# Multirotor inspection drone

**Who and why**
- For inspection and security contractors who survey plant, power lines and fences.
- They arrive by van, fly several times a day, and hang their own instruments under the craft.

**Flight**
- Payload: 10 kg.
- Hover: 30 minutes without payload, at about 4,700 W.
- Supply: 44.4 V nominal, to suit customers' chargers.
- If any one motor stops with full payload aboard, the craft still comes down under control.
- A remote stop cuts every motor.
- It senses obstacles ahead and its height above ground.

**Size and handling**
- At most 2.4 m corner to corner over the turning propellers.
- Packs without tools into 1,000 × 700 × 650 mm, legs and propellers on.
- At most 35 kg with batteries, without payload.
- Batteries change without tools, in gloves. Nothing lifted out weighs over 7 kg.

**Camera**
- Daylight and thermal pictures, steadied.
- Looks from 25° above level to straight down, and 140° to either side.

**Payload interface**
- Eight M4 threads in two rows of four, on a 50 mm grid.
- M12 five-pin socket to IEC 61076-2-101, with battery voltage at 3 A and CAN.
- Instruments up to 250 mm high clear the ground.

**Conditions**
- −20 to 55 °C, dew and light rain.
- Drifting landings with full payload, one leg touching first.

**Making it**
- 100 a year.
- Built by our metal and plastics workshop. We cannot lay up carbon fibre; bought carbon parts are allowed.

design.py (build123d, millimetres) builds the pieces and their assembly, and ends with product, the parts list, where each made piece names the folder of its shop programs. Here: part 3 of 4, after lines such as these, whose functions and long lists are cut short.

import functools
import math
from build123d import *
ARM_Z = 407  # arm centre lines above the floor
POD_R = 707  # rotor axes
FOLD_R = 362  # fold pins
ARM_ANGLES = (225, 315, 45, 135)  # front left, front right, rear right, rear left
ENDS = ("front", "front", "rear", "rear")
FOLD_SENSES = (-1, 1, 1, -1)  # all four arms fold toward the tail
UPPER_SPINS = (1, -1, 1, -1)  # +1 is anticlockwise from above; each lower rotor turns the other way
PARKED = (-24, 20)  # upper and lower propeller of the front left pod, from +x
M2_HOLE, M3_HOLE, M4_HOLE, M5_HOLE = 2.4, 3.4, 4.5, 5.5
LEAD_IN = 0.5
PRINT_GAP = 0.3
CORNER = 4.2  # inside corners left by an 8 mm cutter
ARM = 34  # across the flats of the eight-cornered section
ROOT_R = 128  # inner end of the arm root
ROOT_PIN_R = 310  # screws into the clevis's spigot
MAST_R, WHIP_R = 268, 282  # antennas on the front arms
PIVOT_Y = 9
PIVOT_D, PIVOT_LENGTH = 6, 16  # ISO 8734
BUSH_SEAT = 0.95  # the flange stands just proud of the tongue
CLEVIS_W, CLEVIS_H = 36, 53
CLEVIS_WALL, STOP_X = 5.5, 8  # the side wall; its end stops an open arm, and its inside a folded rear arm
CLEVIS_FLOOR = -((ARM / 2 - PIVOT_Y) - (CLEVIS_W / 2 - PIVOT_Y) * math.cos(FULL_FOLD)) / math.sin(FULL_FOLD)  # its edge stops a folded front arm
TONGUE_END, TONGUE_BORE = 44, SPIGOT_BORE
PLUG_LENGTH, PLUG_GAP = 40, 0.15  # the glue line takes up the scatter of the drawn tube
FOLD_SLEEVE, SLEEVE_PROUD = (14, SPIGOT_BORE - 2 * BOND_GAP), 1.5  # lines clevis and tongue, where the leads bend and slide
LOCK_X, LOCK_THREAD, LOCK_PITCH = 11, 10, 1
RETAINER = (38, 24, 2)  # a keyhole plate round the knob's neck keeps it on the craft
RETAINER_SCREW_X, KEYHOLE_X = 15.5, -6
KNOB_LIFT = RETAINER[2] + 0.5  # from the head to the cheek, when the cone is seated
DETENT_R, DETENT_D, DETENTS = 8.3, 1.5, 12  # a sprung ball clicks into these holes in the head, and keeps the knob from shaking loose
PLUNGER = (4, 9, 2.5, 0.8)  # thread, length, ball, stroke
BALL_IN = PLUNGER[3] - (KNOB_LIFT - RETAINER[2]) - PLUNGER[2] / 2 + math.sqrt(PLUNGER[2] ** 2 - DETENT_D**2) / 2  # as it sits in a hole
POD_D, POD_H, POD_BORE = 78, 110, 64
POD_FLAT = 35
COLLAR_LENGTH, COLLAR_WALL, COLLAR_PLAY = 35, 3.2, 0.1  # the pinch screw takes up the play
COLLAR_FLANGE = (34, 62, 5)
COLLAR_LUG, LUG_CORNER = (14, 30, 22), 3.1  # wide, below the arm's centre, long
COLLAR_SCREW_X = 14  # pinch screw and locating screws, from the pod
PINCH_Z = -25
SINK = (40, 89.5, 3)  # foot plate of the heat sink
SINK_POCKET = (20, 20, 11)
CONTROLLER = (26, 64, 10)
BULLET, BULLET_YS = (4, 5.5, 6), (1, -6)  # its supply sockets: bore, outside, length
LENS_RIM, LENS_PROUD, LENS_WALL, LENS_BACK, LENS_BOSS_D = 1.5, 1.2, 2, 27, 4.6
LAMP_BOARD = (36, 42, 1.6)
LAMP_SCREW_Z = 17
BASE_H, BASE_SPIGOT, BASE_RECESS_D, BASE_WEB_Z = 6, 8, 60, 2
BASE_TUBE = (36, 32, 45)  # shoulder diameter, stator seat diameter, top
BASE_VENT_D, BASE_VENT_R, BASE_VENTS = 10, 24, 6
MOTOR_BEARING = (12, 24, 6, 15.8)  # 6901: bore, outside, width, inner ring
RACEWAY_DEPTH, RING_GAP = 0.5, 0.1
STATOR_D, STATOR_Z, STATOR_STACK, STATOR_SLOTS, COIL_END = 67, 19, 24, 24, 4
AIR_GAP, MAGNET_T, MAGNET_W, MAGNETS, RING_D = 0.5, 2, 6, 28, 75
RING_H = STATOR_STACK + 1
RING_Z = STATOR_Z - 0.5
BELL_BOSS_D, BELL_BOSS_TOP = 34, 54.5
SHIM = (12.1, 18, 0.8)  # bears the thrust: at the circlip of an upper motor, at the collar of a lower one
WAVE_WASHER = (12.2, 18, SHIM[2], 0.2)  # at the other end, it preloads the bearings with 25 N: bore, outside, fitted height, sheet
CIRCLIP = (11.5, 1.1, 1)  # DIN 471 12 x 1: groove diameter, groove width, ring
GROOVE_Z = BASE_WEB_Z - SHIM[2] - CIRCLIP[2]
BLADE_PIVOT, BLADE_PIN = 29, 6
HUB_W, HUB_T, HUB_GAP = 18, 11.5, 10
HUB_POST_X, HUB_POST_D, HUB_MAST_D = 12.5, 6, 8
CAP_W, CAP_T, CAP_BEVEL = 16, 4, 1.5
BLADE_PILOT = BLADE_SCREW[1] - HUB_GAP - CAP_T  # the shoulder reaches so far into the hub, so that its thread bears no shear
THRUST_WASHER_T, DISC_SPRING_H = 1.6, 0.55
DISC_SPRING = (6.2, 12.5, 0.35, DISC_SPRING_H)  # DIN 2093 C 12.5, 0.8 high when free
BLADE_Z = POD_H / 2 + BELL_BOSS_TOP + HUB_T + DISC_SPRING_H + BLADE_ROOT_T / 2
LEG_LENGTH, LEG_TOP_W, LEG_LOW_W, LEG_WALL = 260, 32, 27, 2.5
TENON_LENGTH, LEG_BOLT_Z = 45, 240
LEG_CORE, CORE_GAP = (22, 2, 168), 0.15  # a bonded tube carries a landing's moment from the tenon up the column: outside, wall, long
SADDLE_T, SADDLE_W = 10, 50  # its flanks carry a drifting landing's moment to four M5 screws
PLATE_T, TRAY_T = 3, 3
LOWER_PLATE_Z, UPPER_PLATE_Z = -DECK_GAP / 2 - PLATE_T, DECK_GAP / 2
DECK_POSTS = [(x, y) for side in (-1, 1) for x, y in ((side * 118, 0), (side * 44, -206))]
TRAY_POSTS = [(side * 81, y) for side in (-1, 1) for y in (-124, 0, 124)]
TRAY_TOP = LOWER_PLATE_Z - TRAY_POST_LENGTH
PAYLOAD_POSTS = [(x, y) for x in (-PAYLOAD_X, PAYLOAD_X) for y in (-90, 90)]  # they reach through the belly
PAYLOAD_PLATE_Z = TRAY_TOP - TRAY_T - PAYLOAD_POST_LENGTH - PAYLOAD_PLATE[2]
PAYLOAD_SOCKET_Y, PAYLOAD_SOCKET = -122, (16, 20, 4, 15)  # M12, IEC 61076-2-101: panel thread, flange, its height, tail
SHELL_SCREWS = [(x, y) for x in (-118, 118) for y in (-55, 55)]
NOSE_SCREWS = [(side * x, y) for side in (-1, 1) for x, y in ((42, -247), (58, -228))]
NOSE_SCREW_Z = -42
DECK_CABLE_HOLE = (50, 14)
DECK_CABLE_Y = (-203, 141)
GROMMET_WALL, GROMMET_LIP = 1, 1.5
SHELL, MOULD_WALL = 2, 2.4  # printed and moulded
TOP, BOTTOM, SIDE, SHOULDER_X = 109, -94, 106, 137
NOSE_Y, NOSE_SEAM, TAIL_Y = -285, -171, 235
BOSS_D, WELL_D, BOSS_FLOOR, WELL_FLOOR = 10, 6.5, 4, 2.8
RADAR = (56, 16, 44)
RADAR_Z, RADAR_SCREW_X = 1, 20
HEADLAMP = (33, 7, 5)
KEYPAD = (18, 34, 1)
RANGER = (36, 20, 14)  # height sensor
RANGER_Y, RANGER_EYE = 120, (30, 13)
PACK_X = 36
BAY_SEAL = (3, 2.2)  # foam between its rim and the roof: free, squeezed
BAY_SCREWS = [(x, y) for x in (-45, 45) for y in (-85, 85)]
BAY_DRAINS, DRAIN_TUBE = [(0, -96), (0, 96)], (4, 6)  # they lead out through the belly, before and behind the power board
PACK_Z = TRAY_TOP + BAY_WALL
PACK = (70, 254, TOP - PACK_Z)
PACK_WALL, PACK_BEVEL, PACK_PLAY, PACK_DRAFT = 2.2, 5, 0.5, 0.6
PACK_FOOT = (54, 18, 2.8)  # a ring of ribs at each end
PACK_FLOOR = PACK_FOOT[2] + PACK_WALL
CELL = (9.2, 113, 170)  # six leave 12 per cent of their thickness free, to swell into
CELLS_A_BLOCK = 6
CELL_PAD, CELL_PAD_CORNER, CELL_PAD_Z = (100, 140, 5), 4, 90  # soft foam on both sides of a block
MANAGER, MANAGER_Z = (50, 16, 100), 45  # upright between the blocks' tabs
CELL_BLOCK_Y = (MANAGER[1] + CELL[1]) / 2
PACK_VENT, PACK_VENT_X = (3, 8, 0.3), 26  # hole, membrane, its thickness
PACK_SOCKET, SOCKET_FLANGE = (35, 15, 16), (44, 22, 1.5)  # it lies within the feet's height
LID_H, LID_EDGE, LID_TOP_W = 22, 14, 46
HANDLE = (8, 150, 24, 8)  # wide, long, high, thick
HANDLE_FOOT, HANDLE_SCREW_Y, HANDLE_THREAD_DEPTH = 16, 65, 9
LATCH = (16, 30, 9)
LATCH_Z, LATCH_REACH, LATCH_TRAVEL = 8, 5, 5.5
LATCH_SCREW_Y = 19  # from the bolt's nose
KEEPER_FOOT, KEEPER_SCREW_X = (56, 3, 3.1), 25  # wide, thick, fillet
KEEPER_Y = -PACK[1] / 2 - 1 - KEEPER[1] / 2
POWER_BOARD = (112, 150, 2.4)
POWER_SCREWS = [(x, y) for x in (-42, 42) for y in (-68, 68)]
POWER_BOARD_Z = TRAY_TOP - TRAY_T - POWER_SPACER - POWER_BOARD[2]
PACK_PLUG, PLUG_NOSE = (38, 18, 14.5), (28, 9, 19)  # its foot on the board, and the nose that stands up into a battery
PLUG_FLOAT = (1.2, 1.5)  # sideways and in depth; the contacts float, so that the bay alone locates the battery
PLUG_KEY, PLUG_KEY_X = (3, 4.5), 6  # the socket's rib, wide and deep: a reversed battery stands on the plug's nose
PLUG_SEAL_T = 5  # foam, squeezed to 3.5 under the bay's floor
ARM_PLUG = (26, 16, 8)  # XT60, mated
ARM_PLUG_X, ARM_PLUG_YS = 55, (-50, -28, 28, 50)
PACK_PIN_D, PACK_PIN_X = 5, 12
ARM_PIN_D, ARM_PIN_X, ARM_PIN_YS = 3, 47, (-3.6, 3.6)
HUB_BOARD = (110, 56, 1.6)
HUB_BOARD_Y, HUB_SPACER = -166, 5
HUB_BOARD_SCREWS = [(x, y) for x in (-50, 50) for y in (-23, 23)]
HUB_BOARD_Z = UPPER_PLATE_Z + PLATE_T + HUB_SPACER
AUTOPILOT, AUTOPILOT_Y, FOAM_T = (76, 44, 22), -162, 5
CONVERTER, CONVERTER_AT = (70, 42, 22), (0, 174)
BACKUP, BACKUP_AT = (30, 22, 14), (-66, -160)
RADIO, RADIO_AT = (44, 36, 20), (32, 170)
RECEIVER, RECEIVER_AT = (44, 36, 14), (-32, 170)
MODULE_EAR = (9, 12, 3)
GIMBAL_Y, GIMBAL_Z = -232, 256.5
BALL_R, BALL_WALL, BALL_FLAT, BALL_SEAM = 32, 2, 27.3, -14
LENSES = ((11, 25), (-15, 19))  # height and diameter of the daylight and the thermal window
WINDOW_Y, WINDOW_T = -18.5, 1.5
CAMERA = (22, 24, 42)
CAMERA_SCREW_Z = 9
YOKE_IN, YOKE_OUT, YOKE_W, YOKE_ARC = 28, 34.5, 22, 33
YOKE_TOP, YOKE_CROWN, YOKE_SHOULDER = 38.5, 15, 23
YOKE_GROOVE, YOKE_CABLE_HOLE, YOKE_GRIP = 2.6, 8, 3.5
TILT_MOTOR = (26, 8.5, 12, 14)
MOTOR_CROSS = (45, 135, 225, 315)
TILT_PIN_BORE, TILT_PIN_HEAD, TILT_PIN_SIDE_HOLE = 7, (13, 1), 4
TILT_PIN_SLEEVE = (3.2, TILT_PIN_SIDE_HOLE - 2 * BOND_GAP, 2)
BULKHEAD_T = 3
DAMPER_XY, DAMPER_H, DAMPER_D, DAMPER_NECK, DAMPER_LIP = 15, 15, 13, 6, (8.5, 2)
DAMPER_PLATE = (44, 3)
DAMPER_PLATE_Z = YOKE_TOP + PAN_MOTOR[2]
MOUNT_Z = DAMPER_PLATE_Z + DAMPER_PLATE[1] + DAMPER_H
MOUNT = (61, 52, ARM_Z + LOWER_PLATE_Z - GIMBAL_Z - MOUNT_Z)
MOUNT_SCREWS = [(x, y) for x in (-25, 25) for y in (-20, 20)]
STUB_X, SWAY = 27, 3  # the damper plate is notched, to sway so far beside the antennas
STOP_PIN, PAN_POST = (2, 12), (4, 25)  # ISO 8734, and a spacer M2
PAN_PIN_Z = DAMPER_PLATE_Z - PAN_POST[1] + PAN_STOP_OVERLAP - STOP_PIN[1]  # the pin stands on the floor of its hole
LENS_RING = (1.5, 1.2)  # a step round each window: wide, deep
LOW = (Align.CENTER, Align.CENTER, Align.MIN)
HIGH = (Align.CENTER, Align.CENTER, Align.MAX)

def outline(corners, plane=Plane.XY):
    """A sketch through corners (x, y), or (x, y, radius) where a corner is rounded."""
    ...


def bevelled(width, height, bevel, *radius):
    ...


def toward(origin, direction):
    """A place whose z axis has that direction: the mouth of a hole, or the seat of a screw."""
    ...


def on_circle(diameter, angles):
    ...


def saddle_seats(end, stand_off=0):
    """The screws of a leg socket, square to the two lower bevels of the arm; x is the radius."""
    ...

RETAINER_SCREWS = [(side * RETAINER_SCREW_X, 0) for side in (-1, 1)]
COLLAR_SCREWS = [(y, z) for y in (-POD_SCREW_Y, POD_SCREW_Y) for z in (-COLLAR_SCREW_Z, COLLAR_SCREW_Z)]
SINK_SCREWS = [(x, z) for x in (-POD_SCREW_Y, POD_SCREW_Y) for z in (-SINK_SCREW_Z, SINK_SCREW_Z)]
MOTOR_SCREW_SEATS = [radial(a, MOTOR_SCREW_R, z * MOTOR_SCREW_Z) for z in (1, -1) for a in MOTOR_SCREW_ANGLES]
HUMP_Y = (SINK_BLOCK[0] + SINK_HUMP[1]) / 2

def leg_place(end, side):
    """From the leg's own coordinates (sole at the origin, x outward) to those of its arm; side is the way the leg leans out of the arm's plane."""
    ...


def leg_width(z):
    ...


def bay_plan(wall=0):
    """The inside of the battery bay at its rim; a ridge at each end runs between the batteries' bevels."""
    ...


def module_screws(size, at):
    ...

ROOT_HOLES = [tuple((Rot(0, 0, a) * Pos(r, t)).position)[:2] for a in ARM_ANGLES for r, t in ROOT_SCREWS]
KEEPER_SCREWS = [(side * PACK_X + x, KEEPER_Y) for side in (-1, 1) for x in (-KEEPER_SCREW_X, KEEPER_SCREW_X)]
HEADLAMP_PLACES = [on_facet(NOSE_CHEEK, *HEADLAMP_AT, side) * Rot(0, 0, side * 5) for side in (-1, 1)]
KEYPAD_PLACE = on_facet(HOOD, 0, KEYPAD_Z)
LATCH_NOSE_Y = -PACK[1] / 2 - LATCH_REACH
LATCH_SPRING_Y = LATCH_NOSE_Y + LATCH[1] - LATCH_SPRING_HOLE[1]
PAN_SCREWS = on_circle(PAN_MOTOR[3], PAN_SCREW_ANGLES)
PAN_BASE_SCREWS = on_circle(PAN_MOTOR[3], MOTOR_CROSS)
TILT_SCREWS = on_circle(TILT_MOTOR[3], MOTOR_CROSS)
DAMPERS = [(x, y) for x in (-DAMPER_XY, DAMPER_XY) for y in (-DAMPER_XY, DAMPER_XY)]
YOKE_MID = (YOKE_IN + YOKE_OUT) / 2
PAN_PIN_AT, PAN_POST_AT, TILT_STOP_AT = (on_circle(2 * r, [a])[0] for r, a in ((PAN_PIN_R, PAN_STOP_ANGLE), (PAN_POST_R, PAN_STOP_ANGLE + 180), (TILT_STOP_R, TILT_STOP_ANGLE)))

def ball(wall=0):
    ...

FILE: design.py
def make_camera_face():
    seam = BALL_SEAM - SHELL
    rim = math.sqrt((BALL_R - BALL_WALL) ** 2 - seam**2) - PRINT_GAP
    with BuildPart() as rings:
        for z, d in LENSES:
            with Locations(toward((0, 0, z), (0, -1, 0))):
                Cylinder(d / 2 + LENS_RING[0], BALL_R, align=LOW)
        add(ball(LENS_RING[1]), mode=Mode.SUBTRACT)
    with BuildPart() as face:
        add(ball() - rings.part)
        split(bisect_by=Plane.XZ.offset(-seam), keep=Keep.TOP)
        with Locations(toward((0, seam, 0), (0, 1, 0))):
            Cylinder(rim, 1.5, align=LOW)
            Cylinder(rim - 1.2, 1.5, align=LOW, mode=Mode.SUBTRACT)
        with Locations((BALL_FLAT, seam, 0)):  # the lip clears the motor's boss
            Box(12, 4, 16, align=(Align.CENTER, Align.MIN, Align.CENTER), mode=Mode.SUBTRACT)
        for z, d in LENSES:
            with Locations(toward((0, WINDOW_Y, z), (0, -1, 0))):
                Cylinder((d + PRINT_GAP) / 2, BALL_R, align=LOW, mode=Mode.SUBTRACT)
                Hole(d / 2 - 2.5, seam - WINDOW_Y)
    return face.part


# Standard parts

SCREW_HEADS = {  # head diameter, head height and key by thread
    "ISO4762": {2: (3.8, 2, 1.5), 3: (5.5, 3, 2.5), 4: (7, 4, 3)},
    "ISO7380": {3: (5.7, 1.65, 2), 4: (7.6, 2.2, 2.5), 5: (9.5, 2.75, 3)},
    "ISO10642": {3: (6.72, 1.86, 2), 4: (8.96, 2.48, 2.5)},
    "TAPPING": {2.2: (4.2, 1.83, 1.3)},
}


@functools.cache
def make_screw(name):
    standard, size = name.split()
    d, length = (float(v) for v in size.lstrip("M").split("x"))
    head, high, key = SCREW_HEADS[standard][d]
    r, h = d / 2, head / 2
    tip = [(0.2 * r, -length), (r, 0.8 * d - length)] if standard == "TAPPING" else [(0.76 * r, -length), (r, 0.12 * d - length)]
    top = {"ISO4762": [(r, 0), (h, 0), (h, 0.9 * high), (0.9 * h, high)], "ISO10642": [(r, -high), (h, 0)],
           "ISO7380": [(r, 0), (h, 0), (h, 0.15 * high), (0.8 * h, 0.65 * high), (0.45 * h, high)], "TAPPING": [(r, 0), (h, 0), (h, 0.55 * high), (0.66 * h, high)]}[standard]
    with BuildPart() as screw:
        revolve(outline([(0, -length), *tip, *top, (0, top[-1][1])], Plane.XZ), Axis.Z)
        with BuildSketch(Plane.XY.offset(top[-1][1])):
            RegularPolygon(key / 2, 6, major_radius=False)
        extrude(amount=-0.55 * high, mode=Mode.SUBTRACT)
    return screw.part


def make_shoulder_screw(d, length, thread, thread_length, neck, neck_length, head, head_h, key):
    """ISO 7379; the shoulder's end lies on z = 0."""
    with BuildPart() as screw:
        revolve(outline([(0, -thread_length), (0.4 * thread, -thread_length), (thread / 2, 0.5 - thread_length), (thread / 2, -neck_length), (neck / 2, -neck_length), (neck / 2, 0),
                         (d / 2, 0), (d / 2, length), (head / 2, length), (head / 2, length + head_h - 0.4), (head / 2 - 0.4, length + head_h), (0, length + head_h)], Plane.XZ), Axis.Z)
        with BuildSketch(Plane.XY.offset(length + head_h)):
            RegularPolygon(key / 2, 6, major_radius=False)
        extrude(amount=-head_h / 2, mode=Mode.SUBTRACT)
    return screw.part


def make_ring(bore, outside, height):
    """A washer, a spacer or the inner ring of a bearing."""
    with BuildPart() as ring:
        Cylinder(outside / 2, height, align=LOW)
        Hole(bore / 2)
    return ring.part


def ball_row(bearing, gap=0):
    """The balls run in the inner ring's raceway, and tie it to the outer ring both ways."""
    bore, outside, width, inner = bearing
    pitch = (bore + outside) / 4
    return Pos(0, 0, width / 2) * Torus(pitch, pitch - inner / 2 + RACEWAY_DEPTH - gap, mode=Mode.PRIVATE)


def make_inner_ring(bearing):
    with BuildPart() as ring:
        add(make_ring(bearing[0], bearing[3], bearing[2]))
        chamfer(ring.edges().filter_by(GeomType.CIRCLE).group_by(SortBy.RADIUS)[0], 0.3)
        add(ball_row(bearing), mode=Mode.SUBTRACT)
    return ring.part


def make_outer_ring(bearing):
    _, outside, width, inner = bearing
    with BuildPart() as ring:
        add(make_ring(inner + 2 * RING_GAP, outside, width))
        chamfer(ring.edges().filter_by(GeomType.CIRCLE).group_by(SortBy.RADIUS)[-1], 0.3)
        add(ball_row(bearing, RING_GAP))
        with Locations((0, 0, 0), (0, 0, width)):
            Cylinder(outside / 2 - 1.5, 0.4, mode=Mode.SUBTRACT)  # the seals lie below the faces
    return ring.part


def make_lock_nut():
    with BuildPart() as nut:  # ISO 10511 M4
        with BuildSketch():
            RegularPolygon(7 / 2, 6, major_radius=False)
        extrude(amount=3.2)
        Cylinder(6.6 / 2, 5, align=LOW)
        Hole(4 / 2)
    return nut.part


def make_dowel(d, length):
    with BuildPart() as pin:  # ISO 8734
        Cylinder(d / 2, length, align=LOW)
        chamfer(pin.edges().filter_by(GeomType.CIRCLE), d / 12)
    return pin.part


def make_bush(bore, outside, length, flange, thick):
    with BuildPart() as bush:
        Cylinder(outside / 2, length - thick, align=HIGH)
        chamfer(bush.edges().sort_by(Axis.Z)[0], 0.3)
        Cylinder(flange / 2, thick, align=LOW)
        Hole(bore / 2)
    return bush.part


def make_circlip():
    inner, (lug, lug_w, back, gap) = CIRCLIP[0] / 2, (3.3, 3.4, 1.8, 3.3)
    with BuildPart() as ring:
        with BuildSketch():
            with Locations((0, 0.2 * back)):
                Circle(inner + 0.8 * back)
            Rectangle(gap + 2 * lug_w, inner + 2 * lug, align=(Align.CENTER, Align.MAX))
            Circle(inner + lug, mode=Mode.INTERSECT)
            Circle(inner, mode=Mode.SUBTRACT)
            Rectangle(gap, inner + 2 * lug, align=(Align.CENTER, Align.MAX), mode=Mode.SUBTRACT)
        extrude(amount=CIRCLIP[2])
    return ring.part


def make_disc_spring():
    bore, outside, thick, height = DISC_SPRING
    with BuildPart() as spring:
        revolve(outline([(bore / 2, 0), (outside / 2, height - thick), (outside / 2, height), (bore / 2, thick)], Plane.XZ), Axis.Z)
    return spring.part


def make_wave_washer():
    bore, outside, high, sheet = WAVE_WASHER
    wave = (high - sheet) / 2
    rims = [Edge.make_spline([(x, y, wave + wave * math.cos(3 * math.atan2(y, x))) for x, y in on_circle(d, range(0, 360, 10))], periodic=True) for d in (bore, outside)]
    with BuildPart() as washer:
        extrude(Face.make_surface_from_curves(*rims), sheet, dir=(0, 0, 1))
    return washer.part


def make_plunger_body():
    """Its nose lies on z = 0, and the ball stands out above."""
    thread, length, ball_d, _ = PLUNGER
    with BuildPart() as body:
        Cylinder(thread / 2, length, align=HIGH)
        chamfer(body.edges().filter_by(GeomType.CIRCLE), 0.3)
        Hole(ball_d / 2 + 0.02, 0.6 * length)
        with Locations((0, 0, -length)):
            Box(thread, 0.6, 0.7, align=LOW, mode=Mode.SUBTRACT)
    return body.part


def make_plunger_ball():
    with BuildPart() as ball:
        Sphere(PLUNGER[2] / 2)
    return ball.part


def make_payload_socket():
    """Its flange's seat lies on z = 0, and the plug comes from +z."""
    thread, flange, high, tail = PAYLOAD_SOCKET
    with BuildPart() as socket:
        Cylinder(thread / 2, tail, align=HIGH)
        Cylinder(flange / 2, high, align=LOW)
        with BuildSketch(Plane.XY.offset(high)):
            Circle(12 / 2)
            Circle(8.4 / 2, mode=Mode.SUBTRACT)
            with Locations((0, 0), *on_circle(5.5, MOTOR_CROSS)):
                Circle(1 / 2)
        extrude(amount=-9, mode=Mode.SUBTRACT)
        with Locations((0, 0, -tail)):
            Cylinder(7 / 2, 4, align=HIGH)  # solder cups under heat-shrink
    return socket.part


def make_socket_nut():
    with BuildPart() as nut:
        with BuildSketch():
            RegularPolygon(19 / 2, 6, major_radius=False)
            Circle(PAYLOAD_SOCKET[0] / 2, mode=Mode.SUBTRACT)
        extrude(amount=3)
    return nut.part


def make_bay_seal():
    with BuildPart() as seal:
        extrude(bay_plan(BAY_SEAL[0]) - bay_plan(), BAY_SEAL[0], dir=(0, 0, 1))
    return seal.part


def make_fold_sleeve(length):
    with BuildPart() as sleeve:
        add(make_ring(*FOLD_SLEEVE, length))
        fillet(sleeve.edges().filter_by(GeomType.CIRCLE).group_by(SortBy.RADIUS)[0], 1)
    return sleeve.part


def make_deck_grommet():
    high = PLATE_T + 2 * GROMMET_WALL
    with BuildPart() as grommet:
        for grow, z, height, mode in ((0, 0, PLATE_T, Mode.ADD), (GROMMET_LIP, -GROMMET_WALL, GROMMET_WALL, Mode.ADD), (GROMMET_LIP, PLATE_T, GROMMET_WALL, Mode.ADD), (-GROMMET_WALL, -GROMMET_WALL, high, Mode.SUBTRACT)):
            with BuildSketch(Plane.XY.offset(z)):
                SlotOverall(*(size + 2 * grow for size in DECK_CABLE_HOLE))
            extrude(amount=height, mode=mode)
    return grommet.part


# Units that are sold as such

def make_stator():
    r = STATOR_D / 2
    with BuildPart() as stator:
        with Locations((0, 0, STATOR_STACK / 2)):
            Cylinder(r, STATOR_STACK)
            Hole(BASE_TUBE[1] / 2)
            chamfer(stator.edges().filter_by(GeomType.CIRCLE).group_by(SortBy.RADIUS)[0], 0.3)
            with PolarLocations(r - 6, STATOR_SLOTS, 180 / STATOR_SLOTS):
                Box(14, 1, STATOR_STACK, mode=Mode.SUBTRACT)
            with PolarLocations(r - 6.5, STATOR_SLOTS):
                Box(10, 4.6, STATOR_STACK + 2 * COIL_END)
    return stator.part


def make_magnet_ring():
    inner = STATOR_D / 2 + AIR_GAP
    with BuildPart() as ring:
        with BuildSketch():
            Circle(RING_D / 2)
            Circle(inner + MAGNET_T, mode=Mode.SUBTRACT)
            with PolarLocations(inner + MAGNET_T / 2 + 0.1, MAGNETS):
                Rectangle(MAGNET_T + 0.2, MAGNET_W)
        extrude(amount=RING_H)
        chamfer(ring.edges().filter_by(GeomType.CIRCLE).group_by(SortBy.RADIUS)[-1], 0.3)
    return ring.part


def make_motor_controller():
    """Its heat spreader lies on z = 0; two capacitors reach up into the heat sink."""
    wide, long, thick = CONTROLLER
    with BuildPart() as unit:
        with BuildSketch():
            RectangleRounded(wide, long, CORNER)
        extrude(amount=-thick)
        with Locations(*[(x, HUMP_Y, 0) for x in (-4.5, 4.5)]):
            Cylinder(8 / 2, SINK_POCKET[2] - 1, align=LOW)
        with BuildSketch(Plane.XY.offset(-thick)):
            with Locations(*[(0, y) for y in BULLET_YS]):
                Circle(BULLET[1] / 2)
        extrude(amount=-BULLET[2])
    return unit.part


def cased_module(size, ears=False, fins=0):
    wide, long, high = size
    with BuildPart() as unit:
        with BuildSketch():
            RectangleRounded(wide, long, 3)
        extrude(amount=high)
        chamfer(unit.faces().sort_by(Axis.Z)[-1].edges(), 1)
        if fins:
            with Locations((0, 0, high)):
                with GridLocations((wide - 8) / fins, 0, fins, 1):
                    Box(2.5, long, 8, mode=Mode.SUBTRACT)
        if ears:
            Box(wide + 2 * MODULE_EAR[0], *MODULE_EAR[1:], align=LOW)
            with Locations(*module_screws(size, (0, 0))):
                Hole(M3_HOLE / 2)
    return unit.part

def make_radar():
    wide, deep, high = RADAR
    with BuildPart() as radar:
        Box(wide, deep, high, align=(Align.CENTER, Align.MIN, Align.CENTER))
        chamfer(radar.faces().sort_by(Axis.Y)[0].edges(), 1.5)
        with Locations(*[toward((x, deep, 0), (0, 1, 0)) for x in (-RADAR_SCREW_X, RADAR_SCREW_X)]):
            Hole(3 / 2, 6)
    return radar.part


def make_height_sensor():
    with BuildPart() as sensor:
        Box(*RANGER, align=LOW)
        with BuildSketch():
            SlotOverall(*RANGER_EYE)
        extrude(amount=-MOULD_WALL)
        with Locations(*[(x, 0, -MOULD_WALL) for x in (-8, 8)]):
            Cylinder(10 / 2, 1, mode=Mode.SUBTRACT)
    return sensor.part


def make_headlamp():
    with BuildPart() as lamp:
        Box(*HEADLAMP, align=HIGH)
        chamfer(lamp.edges().filter_by(Axis.Z), 1.5)
    return lamp.part


def make_keypad():
    with BuildPart() as pad:
        Box(*KEYPAD, align=LOW)
        with Locations((0, KEYPAD[1] / 6, KEYPAD[2])):
            Cylinder(11 / 2, 0.4, align=LOW)
    return pad.part


def antenna(low, top, length, thread, stud):
    with BuildPart() as rod:
        revolve(outline([(0, 0), (low / 2, 0), (top / 2, length, min(top / 4, 3.5)), (0, length)], Plane.XZ), Axis.Z)
        Cylinder(thread / 2, stud, align=HIGH)
    return rod.part


def make_cell_block():
    thick, long, high = CELL
    with BuildPart() as block:
        Box(CELLS_A_BLOCK * thick, long, high, align=LOW)
        with Locations((0, 0, high / 2)):
            with GridLocations(thick, long, CELLS_A_BLOCK - 1, 2):
                Box(1, 3, high, mode=Mode.SUBTRACT)  # between the pouches
    return block.part


def make_pack_plug():
    """Potted; it stands on the power board, with its blades high above the bay's floor."""
    wide, thick, high = PLUG_NOSE
    with BuildPart() as plug:
        Box(*PACK_PLUG, align=LOW)
        extrude(outline(keyed(wide, thick), Plane.XY.offset(PACK_PLUG[2])), high)
        chamfer(plug.faces().sort_by(Axis.Z)[-1].edges(), 1.5)
        with Locations((PLUG_KEY_X, (thick - PLUG_KEY[1]) / 2, PACK_PLUG[2] + PLUG_SEAL_T)):
            Box(PLUG_KEY[0] + 2 * PLUG_FLOAT[0], PLUG_KEY[1], high, align=LOW, mode=Mode.SUBTRACT)  # the keyway ends above the seal
        with GridLocations(2 * PACK_PIN_X, 0, 2, 1):
            Cylinder(PACK_PIN_D / 2 - 0.1, POWER_BOARD[2] + 0.5, align=HIGH)
    return plug.part


def keyed(wide, thick):
    """A plug's outline, bevelled at one end."""
    return [(-wide / 2, -thick / 2), (wide / 2 - 3, -thick / 2), (wide / 2, 3 - thick / 2), (wide / 2, thick / 2 - 3), (wide / 2 - 3, thick / 2), (-wide / 2, thick / 2)]


def make_pack_socket():
    """Its flange lies under the battery's floor, at z = 0, so that mating presses it home."""
    side, spare = PLUG_FLOAT
    roof = POWER_BOARD_Z + POWER_BOARD[2] + PACK_PLUG[2] + PLUG_NOSE[2] + spare - PACK_Z - PACK_FOOT[2]
    with BuildPart() as socket:
        Box(*PACK_SOCKET, align=LOW)
        Box(*SOCKET_FLANGE, align=HIGH)
        extrude(outline(keyed(PLUG_NOSE[0] + 2 * side, PLUG_NOSE[1] + 2 * side), Plane.XY.offset(roof)), -PACK_SOCKET[2], mode=Mode.SUBTRACT)
        with Locations((PLUG_KEY_X, (PLUG_NOSE[1] - PLUG_KEY[1]) / 2 + side, -SOCKET_FLANGE[2])):
            Box(*PLUG_KEY, SOCKET_FLANGE[2] + roof, align=LOW)
    return socket.part


def make_arm_plug():
    """The bevelled side, at +y, is minus."""
    long, wide, high = ARM_PLUG
    with BuildPart() as plug:
        extrude(outline([(y, z + high / 2) for y, z in keyed(wide, high)], Plane.YZ), long / 2, both=True)
        with Locations(*[(ARM_PIN_X - ARM_PLUG_X, pole) for pole in ARM_PIN_YS]):
            Cylinder(ARM_PIN_D / 2 - 0.1, POWER_BOARD[2] + 0.5, align=HIGH)
    return plug.part


def gimbal_bell(motor):
    d, high, whole, circle = motor
    with BuildPart() as bell:
        Cylinder(d / 2, high, align=LOW)
        with Locations((0, 0, 3)):
            Cylinder(d / 2 - 2, high, align=LOW, mode=Mode.SUBTRACT)
        Cylinder(circle / 4, whole - 2, align=LOW)
        Hole(circle / 4 - 1)
        with Locations(*on_circle(circle, MOTOR_CROSS)):
            Hole(2 / 2, 3)
    return bell.part


def gimbal_base(motor):
    """Wound stator, flange and encoder housing, drawn in the bell's coordinates."""
    d, high, whole, circle = motor
    with BuildPart() as base:
        with Locations((0, 0, 3.5)):
            Cylinder(d / 2 - 2.3, high - 3, align=LOW)
        with Locations((0, 0, high + 0.3)):
            Cylinder(d / 2, min(whole - high - 0.3, 4), align=LOW)
            Cylinder(circle / 2 + 4, whole - high - 0.3, align=LOW)
        Hole(circle / 4 + 0.02)
        with Locations(*[(x, y, whole) for x, y in on_circle(circle, MOTOR_CROSS)]):
            Hole(2 / 2, 4)
    return base.part


def make_camera():
    with BuildPart() as camera:
        extrude(outline(bevelled(CAMERA[0], CAMERA[2], 3), Plane.XZ), CAMERA[1] / 2, both=True)
        for z, d in LENSES:
            with Locations(toward((0, 0, z), (0, -1, 0))):
                Cylinder(d / 2 - 3, -WINDOW_Y - LEAD_IN, align=LOW)
        with Locations(*[toward((0, CAMERA[1] / 2, z * CAMERA_SCREW_Z), (0, 1, 0)) for z in (-1, 1)]):
            Hole(2 / 2, 4)
    return camera.part


def make_disc(d, thick):
    """A window or a vent's membrane."""
    with BuildPart() as disc:
        Cylinder(d / 2, thick, align=LOW)
    return disc.part


def make_damper():
    (lip, lip_h), plate, neck = DAMPER_LIP, DAMPER_PLATE[1], DAMPER_NECK / 2
    half = [(DAMPER_D / 2, 2), (neck + 1, DAMPER_H / 2 - 2), (lip / 2 + 0.5, DAMPER_H / 2), (neck, DAMPER_H / 2), (neck, DAMPER_H / 2 + plate), (lip / 2, DAMPER_H / 2 + plate), (neck, DAMPER_H / 2 + plate + lip_h)]
    with BuildPart() as damper:
        revolve(outline([*half, (1.5, half[-1][1]), (1.5, -half[-1][1]), *((r, -z) for r, z in reversed(half))], Plane.XZ), Axis.Z)
    return damper.part


# Where every copy lies

FLIP = Rot(180, 0, 0)
FRAME = Pos(0, 0, ARM_Z)
ARMS = [FRAME * Rot(0, 0, angle) for angle in ARM_ANGLES]
FOLDS = [arm * Pos(FOLD_R, 0, 0) * (FLIP if sense < 0 else Pos()) for arm, sense in zip(ARMS, FOLD_SENSES)]
KNOBS = [arm * Pos(FOLD_R + LOCK_X, 0, -CLEVIS_H / 2 - KNOB_LIFT) for arm in ARMS]
RETAINERS = [knob * Pos(0, 0, KNOB_LIFT - RETAINER[2]) for knob in KNOBS]
PLUNGERS = [retainer * Pos(DETENT_R, 0, 0) * FLIP for retainer in RETAINERS]
PODS = [arm * Pos(POD_R, 0, 0) for arm in ARMS]
COLLARS = [pod * Pos(-POD_FLAT, 0, 0) for pod in PODS]
SINKS = [pod * Plane(origin=(0, side * POD_FLAT, 0), x_dir=(-side, 0, 0), z_dir=(0, side, 0)).location for pod in PODS for side in (1, -1)]
MOTORS = [pod * turn * Pos(0, 0, POD_H / 2) for pod in PODS for turn in (Pos(), FLIP)]  # upper, then lower, of each pod
PARKS = [Pos(pod.position) * Rot(0, 0, angle * (-1) ** k) for k, pod in enumerate(PODS) for angle in PARKED]
BELLS = [park * (FLIP if m % 2 else Pos()) * Pos(0, 0, POD_H / 2) for m, park in enumerate(PARKS)]
HUBS = [bell * Pos(0, 0, BELL_BOSS_TOP) for bell in BELLS]
PIVOTS = [hub * Pos(side * BLADE_PIVOT, 0, HUB_T) for hub in HUBS for side in (1, -1)]
SPINS = [spin * way for spin in UPPER_SPINS for way in (1, -1)]
BLADES = [park * Rot(0, 0, turn) * Pos(BLADE_PIVOT, 0, BLADE_Z * (-1) ** m) for m, park in enumerate(PARKS) for turn in (0, 180)]
LEGS = [arm * leg_place(end, side) for arm, end, side in zip(ARMS, ENDS, (-1, 1, -1, 1))]
PACKS = [FRAME * Pos(side * PACK_X, 0, PACK_Z) for side in (-1, 1)]
LIDS = [pack * Pos(0, 0, PACK[2]) for pack in PACKS]
GIMBAL = Pos(0, GIMBAL_Y, GIMBAL_Z)
POWER_TOP = FRAME * Pos(0, 0, POWER_BOARD_Z + POWER_BOARD[2])
SPACER_ZS = (BASE_WEB_Z - SHIM[2], BASE_TUBE[2])  # at a motor's circlip, and at its collar
DECK_TOP, DECK_FLOOR = UPPER_PLATE_Z + PLATE_T, LOWER_PLATE_Z + PLATE_T


def each(frames, *inner):
    return [frame * place for frame in frames for place in inner]


def from_above(places, z, frame=FRAME):
    return [frame * Pos(x, y, z) for x, y in places]


def from_below(places, z, frame=FRAME):
    return [place * FLIP for place in from_above(places, z, frame)]


UP_AND_DOWN = (Pos(), FLIP)
ALONG_X, AGAINST_X = Rot(0, 90, 0), Rot(0, -90, 0)
PLACES = {
    "Lower plate": [FRAME * Pos(0, 0, LOWER_PLATE_Z)],
    "Upper plate": [FRAME * Pos(0, 0, UPPER_PLATE_Z)],
    "Front arm root": each(ARMS[:2], Pos(ROOT_R, 0, 0)),
    "Rear arm root": each(ARMS[2:], Pos(ROOT_R, 0, 0)),
    "Root screw, thread lock": from_below(ROOT_HOLES, LOWER_PLATE_Z) + from_above(ROOT_HOLES, DECK_TOP),
    "Deck post": from_above(DECK_POSTS, DECK_FLOOR),
    "Tray post": from_above(TRAY_POSTS, TRAY_TOP),
    "Payload post": from_below(PAYLOAD_POSTS, TRAY_TOP - TRAY_T),
    "Deck post screw": from_below(DECK_POSTS, LOWER_PLATE_Z) + from_above(DECK_POSTS, DECK_TOP),
    "Tray post screw": from_above(TRAY_POSTS, DECK_FLOOR) + from_below(TRAY_POSTS, TRAY_TOP - TRAY_T),
    "Payload post screw": from_above(PAYLOAD_POSTS, TRAY_TOP),
    "Payload plate": [FRAME * Pos(0, 0, PAYLOAD_PLATE_Z)],
    "Payload plate screw": from_below(PAYLOAD_POSTS, PAYLOAD_PLATE_Z),
    "Payload socket": from_below([(0, PAYLOAD_SOCKET_Y)], BOTTOM),
    "Payload socket nut": from_above([(0, PAYLOAD_SOCKET_Y)], BOTTOM + MOULD_WALL),
    "Deck grommet": from_above([(0, GIMBAL_Y), (0, DECK_CABLE_Y[1])], LOWER_PLATE_Z) + from_above([(0, y) for y in DECK_CABLE_Y], UPPER_PLATE_Z),
    "Battery tray": [FRAME * Pos(0, 0, TRAY_TOP - TRAY_T)],
    "Battery bay": [FRAME], "Bay seal": [FRAME],
    "Drain tube": from_above(BAY_DRAINS, BOTTOM),
    "Bay screw": from_above(BAY_SCREWS, PACK_Z),
    "Power board": [FRAME * Pos(0, 0, POWER_BOARD_Z)],
    "Power board spacer": from_below(POWER_SCREWS, TRAY_TOP - TRAY_T),
    "Power board screw": from_below(POWER_SCREWS, POWER_BOARD_Z),
    "Battery plug": from_above([(-PACK_X, 0), (PACK_X, 0)], 0, POWER_TOP),
    "Plug seal": from_above([(-PACK_X, 0), (PACK_X, 0)], PACK_PLUG[2], POWER_TOP),
    "Controller plug": [POWER_TOP * Rot(0, 0, turn) * Pos(ARM_PLUG_X, y, 0) for turn in (180, 0) for y in ARM_PLUG_YS],
    "Signal hub": [FRAME * Pos(0, HUB_BOARD_Y, HUB_BOARD_Z)],
    "Signal hub spacer": from_above(HUB_BOARD_SCREWS, DECK_TOP, FRAME * Pos(0, HUB_BOARD_Y, 0)),
    "Signal hub screw": from_above(HUB_BOARD_SCREWS, HUB_BOARD_Z + HUB_BOARD[2], FRAME * Pos(0, HUB_BOARD_Y, 0)),
    "Autopilot pad": [FRAME * Pos(0, AUTOPILOT_Y, DECK_FLOOR)],
    "Flight controller": [FRAME * Pos(0, AUTOPILOT_Y, DECK_FLOOR + FOAM_T)],
    "Converter": from_above([CONVERTER_AT], DECK_FLOOR),
    "Backup converter": from_above([BACKUP_AT], DECK_FLOOR),
    "Link radio": from_above([RADIO_AT], DECK_TOP),
    "Positioning receiver": from_above([RECEIVER_AT], DECK_TOP),
    "Module screw": from_above(module_screws(CONVERTER, CONVERTER_AT) + module_screws(BACKUP, BACKUP_AT), DECK_FLOOR + MODULE_EAR[2])
    + from_above(module_screws(RADIO, RADIO_AT) + module_screws(RECEIVER, RECEIVER_AT), DECK_TOP + MODULE_EAR[2]),
    "Top shell": [FRAME], "Belly shell": [FRAME], "Nose shell": [FRAME],
    "Shell screw": from_above(SHELL_SCREWS, DECK_TOP + WELL_FLOOR) + from_below(SHELL_SCREWS, LOWER_PLATE_Z - WELL_FLOOR),
    "Nose screw": from_below(NOSE_SCREWS, NOSE_SCREW_Z),
    "Obstacle radar": [FRAME * Pos(0, NOSE_Y, RADAR_Z)],
    "Radar screw": [FRAME * toward((x, NOSE_Y + RADAR[1] + BOSS_FLOOR, RADAR_Z), (0, 1, 0)) for x in (-RADAR_SCREW_X, RADAR_SCREW_X)],
    "Headlamp": each([FRAME], *HEADLAMP_PLACES),
    "Power key": [FRAME * KEYPAD_PLACE * Pos(0, 0, -KEYPAD[2] - LEAD_IN)],
    "Height sensor": [FRAME * Pos(0, RANGER_Y, BOTTOM + MOULD_WALL)],
    "Latch keeper": from_above([(-PACK_X, KEEPER_Y), (PACK_X, KEEPER_Y)], TOP),
    "Keeper screw": from_above(KEEPER_SCREWS, TOP + KEEPER_FOOT[1]),
    "Keeper post": from_above(KEEPER_SCREWS, DECK_TOP),
    "Keeper post screw": from_below(KEEPER_SCREWS, UPPER_PLATE_Z),
    "Positioning antenna": each(ARMS[:2], Pos(MAST_R, 0, ARM / 2)),
    "Link antenna": each(ARMS[:2], Pos(WHIP_R, 0, -ARM / 2) * FLIP),
    "Left fold clevis": each([ARMS[0], ARMS[3]], Pos(FOLD_R, 0, 0)), "Right fold clevis": each(ARMS[1:3], Pos(FOLD_R, 0, 0)),
    "Front fold tongue": FOLDS[:2], "Rear fold tongue": FOLDS[2:],
    "Clevis screw": each(ARMS, *[Pos(ROOT_PIN_R, 0, 0) * turn * Pos(0, 0, ARM / 2) for turn in UP_AND_DOWN]),
    "Fold pin": each(FOLDS, *[Pos(0, PIVOT_Y, 0) * turn * Pos(0, 0, CLEVIS_H / 2 - PIVOT_LENGTH) for turn in UP_AND_DOWN]),
    "Fold bush": each(FOLDS, *[Pos(0, PIVOT_Y, 0) * turn * Pos(0, 0, ARM / 2 - BUSH_SEAT) for turn in UP_AND_DOWN]),
    "Clevis sleeve": each(FOLDS, Pos(CLEVIS_FLOOR + SLEEVE_PROUD, 0, 0) * AGAINST_X),
    "Tongue sleeve": each(FOLDS, Pos(STOP_X - SLEEVE_PROUD, 0, 0) * ALONG_X),
    "Lock knob": KNOBS, "Knob retainer": RETAINERS,
    "Retainer screw, thread lock": each(RETAINERS, *[Pos(x, y) * FLIP for x, y in RETAINER_SCREWS]),
    "Detent plunger, thread lock": PLUNGERS,
    "Detent ball": each(PLUNGERS, Pos(0, 0, PLUNGER[3] - PLUNGER[2] / 2 - BALL_IN)),
    "Arm tube": each(FOLDS, Pos(TONGUE_END, 0, 0)),
    "Tube screw": each(FOLDS, toward((TONGUE_END + PLUG_LENGTH / 2, ARM / 2, 0), (0, 1, 0))),
    "Pod collar": COLLARS,
    "Collar screw, thread lock": each(COLLARS, *[Pos(-COLLAR_FLANGE[2], y, z) * AGAINST_X for y, z in COLLAR_SCREWS]),
    "Locating screw, thread lock": each(COLLARS, *[toward((-COLLAR_SCREW_X, side * (ARM / 2 + COLLAR_WALL), 0), (0, side, 0)) for side in (1, -1)]),
    "Pinch screw, thread lock": each(COLLARS, toward((-COLLAR_SCREW_X, COLLAR_LUG[0] / 2, PINCH_Z), (0, 1, 0))),
    "Pod housing": PODS, "Pod lens": PODS,
    "Lamp board": each(PODS, Plane.YZ.offset(LENS_BACK - LAMP_BOARD[2]).location),
    "Lamp screw": each(PODS, *[Pos(LENS_BACK - LAMP_BOARD[2], 0, z * LAMP_SCREW_Z) * AGAINST_X for z in (-1, 1)]),
    "Heat sink": SINKS, "Motor controller": SINKS,
    "Heat sink screw": each(SINKS, *[Pos(x, y, SINK[2]) for x, y in SINK_SCREWS]),
    "Motor base": MOTORS,
    "Phase lead bush": each(MOTORS, Pos(0, BASE_VENT_R, BASE_H)),
    "Motor screw, thread lock": each(PODS, *MOTOR_SCREW_SEATS),
    "Stator": each(MOTORS, Pos(0, 0, STATOR_Z)),
    "Motor bearing outer ring": each(MOTORS, Pos(0, 0, BASE_WEB_Z), Pos(0, 0, BASE_TUBE[2] - MOTOR_BEARING[2])),
    "Motor bearing inner ring": each(MOTORS, Pos(0, 0, BASE_WEB_Z), Pos(0, 0, BASE_TUBE[2] - MOTOR_BEARING[2])),
    "Motor shaft": BELLS, "Motor bell": BELLS,
    "Magnet ring": each(BELLS, Pos(0, 0, RING_Z)),
    "Bearing shim": [bell * Pos(0, 0, SPACER_ZS[m % 2]) for m, bell in enumerate(BELLS)],
    "Wave washer": [bell * Pos(0, 0, SPACER_ZS[1 - m % 2]) for m, bell in enumerate(BELLS)],
    "Circlip": each(BELLS, Pos(0, 0, GROOVE_Z)),
    "Propeller hub": HUBS,
    "Hub cap": each(HUBS, Pos(0, 0, HUB_T + HUB_GAP)),
    "Hub screw, thread lock": each(HUBS, *[Pos(side * HUB_POST_X, 0, HUB_T + HUB_GAP + CAP_T) for side in (1, -1)]),
    "Shaft screw, thread lock": each(HUBS, Pos(0, 0, HUB_T + HUB_GAP + CAP_T)),
    "Blade screw, thread lock": each(PIVOTS, Pos(0, 0, -BLADE_PILOT)), "Disc spring": PIVOTS,
    "Thrust washer": each(PIVOTS, Pos(0, 0, HUB_GAP - THRUST_WASHER_T)),
    "Blade CCW": [place for n, place in enumerate(BLADES) if SPINS[n // 2] > 0],
    "Blade CW": [place for n, place in enumerate(BLADES) if SPINS[n // 2] < 0],
    "Front left leg socket": [ARMS[0]], "Front right leg socket": [ARMS[1]], "Rear right leg socket": [ARMS[2]], "Rear left leg socket": [ARMS[3]],
    "Socket screw, thread lock": [arm * seat for arm, end in zip(ARMS, ENDS) for seat in saddle_seats(end, SADDLE_T)],
    "Leg core": each(LEGS, Pos(0, 0, LEG_LENGTH - TENON_LENGTH)),
    "Leg": LEGS, "Foot": LEGS,
    "Leg bolt": each(LEGS, Pos(leg_width(LEG_BOLT_Z + 4) / 2, 0, LEG_BOLT_Z) * ALONG_X),
    "Leg nut": each(LEGS, Pos(-leg_width(LEG_BOLT_Z + 4) / 2, 0, LEG_BOLT_Z) * AGAINST_X),
    "Battery case": PACKS,
    "Cell block": each(PACKS, *[Pos(0, side * CELL_BLOCK_Y, PACK_FLOOR) for side in (-1, 1)]),
    "Cell pad": each(PACKS, *[Plane((side * CELLS_A_BLOCK * CELL[0] / 2, end * CELL_BLOCK_Y, CELL_PAD_Z), (0, side, 0), (side, 0, 0)).location for end in (-1, 1) for side in (-1, 1)]),
    "Battery manager": each(PACKS, Pos(0, 0, MANAGER_Z)),
    "Battery socket": each(PACKS, Pos(0, 0, PACK_FOOT[2])),
    "Battery vent": each(PACKS, Pos(PACK_VENT_X, 0, PACK_FLOOR)),
    "Battery lid": LIDS,
    "Battery handle": each(LIDS, Plane.YZ.offset(-HANDLE[0] / 2).location * Pos(0, LID_H)),
    "Handle screw": each(LIDS, *[Pos(0, side * HANDLE_SCREW_Y, LID_H - PACK_WALL) * FLIP for side in (-1, 1)]),
    "Latch bolt": each(LIDS, Pos(0, LATCH_NOSE_Y, LATCH_Z)),
    "Latch button": each(LIDS, Pos(0, LATCH_NOSE_Y + LATCH_SCREW_Y, LATCH_Z + LATCH[2])),
    "Latch spring": each(LIDS, toward((0, LATCH_SPRING_Y, LATCH_Z + LATCH[2] / 2), (0, 1, 0))),
    "Gimbal mount": [GIMBAL * Pos(0, 0, MOUNT_Z)],
    "Mount screw": from_below(MOUNT_SCREWS, MOUNT_Z + MOUNT[2] - BOSS_FLOOR, GIMBAL),
    "Video antenna": from_below([(-STUB_X, 0), (STUB_X, 0)], MOUNT_Z, GIMBAL),
    "Gimbal driver": [GIMBAL * Pos(0, MOUNT[1] / 2 - SHELL, MOUNT_Z + MOUNT[2] / 2) * Rot(90, 0, 0)],
    "Gimbal damper": from_above(DAMPERS, MOUNT_Z - DAMPER_H / 2, GIMBAL),
    "Damper plate": [GIMBAL * Pos(0, 0, DAMPER_PLATE_Z)],
    "Gimbal cable bush": [GIMBAL * Pos(0, 0, DAMPER_PLATE_Z + DAMPER_PLATE[1])],
    "Pan motor base": [GIMBAL * Pos(0, 0, YOKE_TOP)], "Pan motor bell": [GIMBAL * Pos(0, 0, YOKE_TOP)],
    "Pan base screw": from_above(PAN_BASE_SCREWS, DAMPER_PLATE_Z + DAMPER_PLATE[1], GIMBAL),
    "Gimbal yoke": [GIMBAL], "Camera shell": [GIMBAL], "Camera face": [GIMBAL], "Camera": [GIMBAL],
    "Yoke screw": from_below(PAN_SCREWS, YOKE_TOP - YOKE_GRIP, GIMBAL) + [GIMBAL * Pos(YOKE_IN + YOKE_GRIP, y, z) * ALONG_X for y, z in TILT_SCREWS],
    "Tilt motor base": [GIMBAL * Pos(YOKE_IN, 0, 0) * AGAINST_X], "Tilt motor bell": [GIMBAL * Pos(YOKE_IN, 0, 0) * AGAINST_X],
    "Tilt base screw": [GIMBAL * Pos(YOKE_IN - TILT_MOTOR[2] - BULKHEAD_T, y, z) * AGAINST_X for y, z in TILT_SCREWS],
    "Tilt pin": [GIMBAL * Pos(-YOKE_OUT, 0, 0) * Rot(180, 0, 0) * ALONG_X],
    "Tilt pin sleeve": [GIMBAL * Pos(-YOKE_MID, 0, TILT_PIN_BORE / 2 - TILT_PIN_SLEEVE[2] / 2)],
    "Gimbal stop pin": [GIMBAL * Pos(*PAN_PIN_AT, PAN_PIN_Z + STOP_PIN[1]) * FLIP, GIMBAL * Pos(-YOKE_OUT, *TILT_STOP_AT) * ALONG_X],
    "Pan stop post": from_below([PAN_POST_AT], DAMPER_PLATE_Z, GIMBAL),
    "Pan stop screw": from_above([PAN_POST_AT], DAMPER_PLATE_Z + DAMPER_PLATE[1], GIMBAL),
    "Tilt bearing outer ring": [GIMBAL * Pos(-BALL_FLAT, 0, 0) * ALONG_X], "Tilt bearing inner ring": [GIMBAL * Pos(-BALL_FLAT, 0, 0) * ALONG_X],
    "Camera screw": [GIMBAL * toward((0, CAMERA[1] / 2 + BULKHEAD_T, z * CAMERA_SCREW_Z), (0, 1, 0)) for z in (-1, 1)],
    "Daylight window": [GIMBAL * toward((0, WINDOW_Y, LENSES[0][0]), (0, -1, 0))],
    "Thermal window": [GIMBAL * toward((0, WINDOW_Y, LENSES[1][0]), (0, -1, 0))],
}
SCREWS = {  # machine screws with no thread lock or lock nut carry a nylon patch (DIN 267-28), which spares the mouldings
    "Root screw, thread lock": "ISO7380 M5x12", "Deck post screw": "ISO7380 M4x10", "Tray post screw": "ISO7380 M4x10", "Payload post screw": "ISO10642 M4x10", "Payload plate screw": "ISO7380 M4x12",
    "Collar screw, thread lock": "ISO7380 M4x10", "Socket screw, thread lock": "ISO7380 M5x16", "Handle screw": "ISO7380 M4x10", "Tube screw": "ISO7380 M4x6", "Locating screw, thread lock": "ISO7380 M3x5", "Leg bolt": "ISO7380 M4x40",
    "Power board screw": "ISO4762 M3x20", "Nose screw": "ISO7380 M3x25", "Signal hub screw": "ISO7380 M3x10", "Keeper screw": "ISO7380 M3x16", "Pinch screw, thread lock": "ISO7380 M4x16",
    "Module screw": "ISO7380 M3x6", "Bay screw": "ISO7380 M3x6", "Shell screw": "ISO7380 M3x6", "Keeper post screw": "ISO7380 M3x8", "Radar screw": "ISO7380 M3x8", "Heat sink screw": "ISO7380 M3x8", "Mount screw": "ISO7380 M3x8",
    "Clevis screw": "ISO10642 M3x8", "Motor screw, thread lock": "ISO10642 M3x8", "Hub screw, thread lock": "ISO4762 M3x30", "Shaft screw, thread lock": "ISO4762 M4x30",
    "Pan base screw": "ISO4762 M2x6", "Yoke screw": "ISO4762 M2x6", "Tilt base screw": "ISO4762 M2x6", "Camera screw": "ISO4762 M2x6",
    "Pan stop screw": "ISO4762 M2x8", "Retainer screw, thread lock": "ISO7380 M3x8", "Lamp screw": "TAPPING 2.2x6.5",
}


def copies(name, piece=None):
    """A piece at each of its places; screws are built from their standard's name."""
    piece = make_screw(SCREWS[name]) if piece is None else piece
    return [place * piece for place in PLACES[name]]


def n(piece, index=0):
    return f"{piece}-{index + 1}"


def share(piece, index=0, among=1):
    """The copies of a piece that belong to one of several like units."""
    count = len(PLACES[piece]) // among
    return [n(piece, k) for k in range(index * count, (index + 1) * count)]


def shares(pieces, index=0, among=1):
    return [copy for piece in pieces for copy in share(piece, index, among)]


def place_of(copy):
    piece, _, number = copy.rpartition("-")
    return PLACES[piece][int(number) - 1]


def point(place, *xyz):
    return [round(v, 3) for v in (place * Pos(*xyz)).position] if xyz else point(place, 0, 0, 0)


def way(place, *xyz):
    return [round(v, 5) for v in ((place * Pos(*xyz)).position - place.position).normalized()]


X, Y, Z = (1, 0, 0), (0, 1, 0), (0, 0, 1)
BACK_X, BACK_Y, BACK_Z = (-1, 0, 0), (0, -1, 0), (0, 0, -1)
ROOTS = share("Front arm root") + share("Rear arm root")
CLEVISES = [n("Left fold clevis"), *share("Right fold clevis"), n("Left fold clevis", 1)]
TONGUES = share("Front fold tongue") + share("Rear fold tongue")
SOCKETS = [n(f"{corner} leg socket") for corner in ("Front left", "Front right", "Rear right", "Rear left")]
BLADE_COPIES = [n("Blade CCW" if SPINS[b // 2] > 0 else "Blade CW", sum(SPINS[c // 2] == SPINS[b // 2] for c in range(b))) for b in range(len(BLADES))]
CORNERS = ("front left", "front right", "rear right", "rear left")
ROTORS = [f"{corner} {level} rotor" for corner in CORNERS for level in ("upper", "lower")]
BLADE_NAMES = [f"{rotor[:-6]} blade {k}" for rotor in ROTORS for k in (1, 2)]
SIDES = ("left", "right")


def put(these, direction=Z, travel=40, like=None):
    """Steps that bring copies in along a direction of their own, or of the copy named by like."""
    steps = {}
    for copy in [these] if isinstance(these, str) else these:
        steps.setdefault(tuple(way(place_of(like or copy), *direction)), []).append(copy)
    return [{"put": group, "from": list(side), "travel": travel} for side, group in steps.items()]


def group(name, first, *steps):
    return [{"group": name, "steps": [{"put": [first]}, *(step for some in steps for step in some)]}]

def assembly_order():
    order = []
    for m in range(len(MOTORS)):
        base, outer, inner = n("Motor base", m), share("Motor bearing outer ring", m, 8), share("Motor bearing inner ring", m, 8)
        at_circlip, at_collar = [n("Bearing shim", m), n("Wave washer", m)][::(-1) ** m]
        order += group(f"bell {m + 1}", n("Motor bell", m), put(n("Magnet ring", m), BACK_Z), put(n("Motor shaft", m), BACK_Z, 20), put(at_collar, BACK_Z, 55))
        order += group(f"motor {m + 1}", base, put([outer[0], inner[0]], BACK_Z, 20), put([outer[1], inner[1]], Z, 20), put(n("Phase lead bush", m)), put(n("Stator", m)), put(f"@bell {m + 1}", Z, 60, base),
                       put(at_circlip, BACK_Z, 15), put(n("Circlip", m), BACK_Z, 15))
        order += group(f"controller {m + 1}", n("Heat sink", m), put(n("Motor controller", m), BACK_Z, 20))
        hub = n("Propeller hub", m)
        order += group(f"propeller {m + 1}", hub, put(share("Disc spring", m, 8), Z, 15), put(BLADE_COPIES[2 * m:2 * m + 2], Z, 25, hub), put(share("Thrust washer", m, 8), Z, 15),
                       put(n("Hub cap", m), Z, 15), put(share("Blade screw, thread lock", m, 8), Z, 30))
    for k in range(len(ARMS)):
        pod, tongue, pair = n("Pod housing", k), TONGUES[k], (2 * k, 2 * k + 1)
        order += group(f"lamp {k + 1}", n("Pod lens", k), put(n("Lamp board", k), BACK_Z, 10), put(share("Lamp screw", k, 4), Z, 10))
        order += group(f"pod {k + 1}", pod, put(n("Pod collar", k), BACK_X, 10), put(share("Collar screw, thread lock", k, 4)),
                       *[put(f"@motor {m + 1}", Z, 20, n("Motor base", m)) for m in pair], put(share("Motor screw, thread lock", k, 4), Z, 15),
                       *[put(f"@controller {m + 1}", Z, 20, n("Heat sink", m)) for m in pair], put(share("Heat sink screw", k, 4), Z, 25), put(f"@lamp {k + 1}", X, 25, pod))
        order += group(f"outer arm {k + 1}", tongue, put(share("Fold bush", k, 4), Z, 10), put(n("Tongue sleeve", k), Z, 90), put(n("Arm tube", k), X, 50), put(n("Tube screw", k), Z, 10),
                       put(f"@pod {k + 1}", X, 45, pod), put(share("Locating screw, thread lock", k, 4), Z, 20), put(n("Pinch screw, thread lock", k), Z, 25))
        order += group(f"root {k + 1}", ROOTS[k], put(CLEVISES[k], X, 45), put(share("Clevis screw", k, 4), Z, 20), put(n("Clevis sleeve", k), BACK_Z, 120),
                       put([n("Detent plunger, thread lock", k), n("Detent ball", k)], BACK_Z, 60))
        keyhole = [[round(-KEYHOLE_X * v, 3) for v in way(KNOBS[k], *X)], [0, 0, 20]]
        order += group(f"knob {k + 1}", n("Lock knob", k), [{"put": [n("Knob retainer", k)], "path": keyhole}])
        order += group(f"socket {k + 1}", SOCKETS[k], put(n("Leg core", k), BACK_Z, LEG_CORE[2] + 10))
        order += group(f"leg {k + 1}", n("Leg", k), put(n("Foot", k), BACK_Z))
    for b in range(len(PACKS)):
        order += group(f"lid {b + 1}", n("Battery lid", b), put(n("Battery handle", b), Y, 10), put(share("Handle screw", b, 2)),
                       put(n("Latch spring", b), BACK_Z, 45), put(n("Latch bolt", b), BACK_Y), put(n("Latch button", b), Z, 15))
        order += group(f"cells {b + 1}", n("Battery manager", b), put(n("Cell block", 2 * b), BACK_Y, 10), put(n("Cell block", 2 * b + 1), Y, 10), put(share("Cell pad", b, 2), Z, 10))
        order += group(f"battery {b + 1}", n("Battery case", b), put(n("Battery socket", b), BACK_Z, 25), put(n("Battery vent", b), Z, 200), put(f"@cells {b + 1}", Z, 180, n("Battery case", b)),
                       put(f"@lid {b + 1}", Z, 20, n("Battery lid", b)))
    order += group("power", n("Power board"), put(share("Battery plug"), Z, 10), put(share("Plug seal"), Z, 25), put(share("Controller plug"), Z, 10))
    order += group("tray", n("Battery tray"), put(share("Payload post"), Z, 10), put(share("Payload post screw"), Z, 15), put(share("Power board spacer"), Z, 10),
                   put("@power", BACK_Z, 40, n("Power board")), put(share("Power board screw"), Z, 25), put(share("Tray post"), Z, 10), put(share("Tray post screw", 1, 2), Z, 15))
    order += group("upper deck", n("Upper plate"), put(share("Deck grommet", 1, 2), Z, 10), put(share("Keeper post"), Z, 10), put(share("Keeper post screw"), Z, 15))
    order += group("belly", n("Belly shell"), put(n("Height sensor"), Z, 20), put(n("Payload socket"), Z, 25), put(n("Payload socket nut"), Z, 25))
    order += group("bay", n("Battery bay"), put(n("Bay seal"), Z, 10), put(share("Drain tube"), BACK_Z, 10))
    order += group("nose", n("Nose shell"), put(n("Obstacle radar"), BACK_Y, 25), put(share("Radar screw"), Z, 15), put(share("Headlamp"), Z, 10), put(n("Power key"), Z, 10))
    order += group("tilt motor", n("Tilt motor base"), put(n("Tilt motor bell"), BACK_Z, 15))
    order += group("pan motor", n("Pan motor base"), put(n("Pan motor bell"), BACK_Z, 30))
    order += group("ball", n("Camera shell"), put("@tilt motor", X, 20, n("Camera shell")), put(share("Tilt base screw"), Z, 10),
                   put([n("Tilt bearing outer ring"), n("Tilt bearing inner ring")], BACK_Z, 10))
    order += group("camera face", n("Camera face"), put([n("Daylight window"), n("Thermal window")], Z, 20))
    order += group("tilt pin", n("Tilt pin"), put(n("Tilt pin sleeve"), Z, 10))
    order += group("damper plate", n("Damper plate"), put(n("Pan stop post"), Z, 10), put(n("Pan stop screw"), Z, 10))
    # The ball is still open and empty when the tilt pin is pressed in, so that an anvil backs the bearing's inner ring.
    order += group("gimbal", n("Gimbal yoke"), put("@pan motor", Z, 10, n("Gimbal yoke")), put(share("Yoke screw")[:len(PAN_SCREWS)], Z, 10), put("@ball", BACK_Z, 50, n("Gimbal yoke")),
                   put(share("Yoke screw")[len(PAN_SCREWS):], Z, 10), put("@tilt pin", BACK_Z, 15, n("Tilt pin")), put(share("Gimbal stop pin"), BACK_Z, 15),
                   put(n("Camera"), BACK_Y), put(share("Camera screw"), Z, 25), put("@camera face", BACK_Y, 15, n("Camera face")),
                   put("@damper plate", Z, 30, n("Damper plate")), put(share("Pan base screw") + share("Gimbal cable bush"), Z, 10))
    order += group("mount", n("Gimbal mount"), put(n("Gimbal driver"), Y, 50), put(share("Gimbal damper"), BACK_Z, 10), put(share("Video antenna"), Z, 15))
    plate = n("Lower plate")
    order += [{"put": [plate]}] + put(share("Deck grommet", 0, 2), Z, 10)
    for k in range(len(ARMS)):
        order += put(f"@root {k + 1}", Z, 20, plate)
    order += put(share("Root screw, thread lock", 0, 2), Z, 20) + put("@tray", BACK_Z, 20, plate) + put(share("Tray post screw", 0, 2), Z, 15) + put(share("Deck post"), Z, 10) + put(share("Deck post screw", 0, 2), Z, 15)
    order += put(n("Autopilot pad")) + put(n("Flight controller")) + put([n("Converter"), n("Backup converter")]) + put(share("Module screw", 0, 2))
    order += put("@upper deck", Z, 40, plate) + put(share("Root screw, thread lock", 1, 2), Z, 20) + put(share("Deck post screw", 1, 2), Z, 15)
    order += put(share("Signal hub spacer")) + put(n("Signal hub")) + put(share("Signal hub screw")) + put([n("Link radio"), n("Positioning receiver")]) + put(share("Module screw", 1, 2))
    order += put("@bay", Z, 220, plate) + put(share("Bay screw"), Z, 180)
    for k in range(len(ARMS)):
        order += put(f"@outer arm {k + 1}", X, 60, n("Pod housing", k)) + put(share("Fold pin", k, 4), Z, 20) + put(f"@knob {k + 1}", BACK_Z, 20, n("Lock knob", k))
        order += put(share("Retainer screw, thread lock", k, 4), Z, 15)
    order += put(share("Positioning antenna"), Z, 10) + put(share("Link antenna"), Z, 10)
    order += put("@nose", BACK_Y, 120, plate) + put(share("Nose screw"))
    for k in range(len(ARMS)):
        leg = n("Leg", k)
        order += put(f"@socket {k + 1}", BACK_Z, 60, leg) + put(share("Socket screw, thread lock", k, 4), Z, 25) + put(f"@leg {k + 1}", BACK_Z, 65, leg) + put(n("Leg bolt", k), Z, 45) + put(n("Leg nut", k), Z, 10)
    order += put("@mount", BACK_Z, 70, plate) + put(share("Mount screw"), Z, 55) + put("@gimbal", BACK_Z, 60, plate)
    order += put("@belly", BACK_Z, 110, plate) + put(share("Shell screw", 1, 2)) + put(n("Payload plate"), BACK_Z, 10) + put(share("Payload plate screw"), Z, 15)
    order += put(n("Top shell"), Z, 110) + put(share("Shell screw", 0, 2))
    for b in range(len(PACKS)):
        order += put(f"@battery {b + 1}", Z, 200, plate)
    order += put(share("Latch keeper"), BACK_Y, 15) + put(share("Keeper screw"), Z, 20)  # set to the bolts; from then on the batteries click in from above
    for m in range(len(MOTORS)):
        order += put(f"@propeller {m + 1}", Z, 15, n("Propeller hub", m)) + put(share("Hub screw, thread lock", m, 8) + [n("Shaft screw, thread lock", m)])
    return order
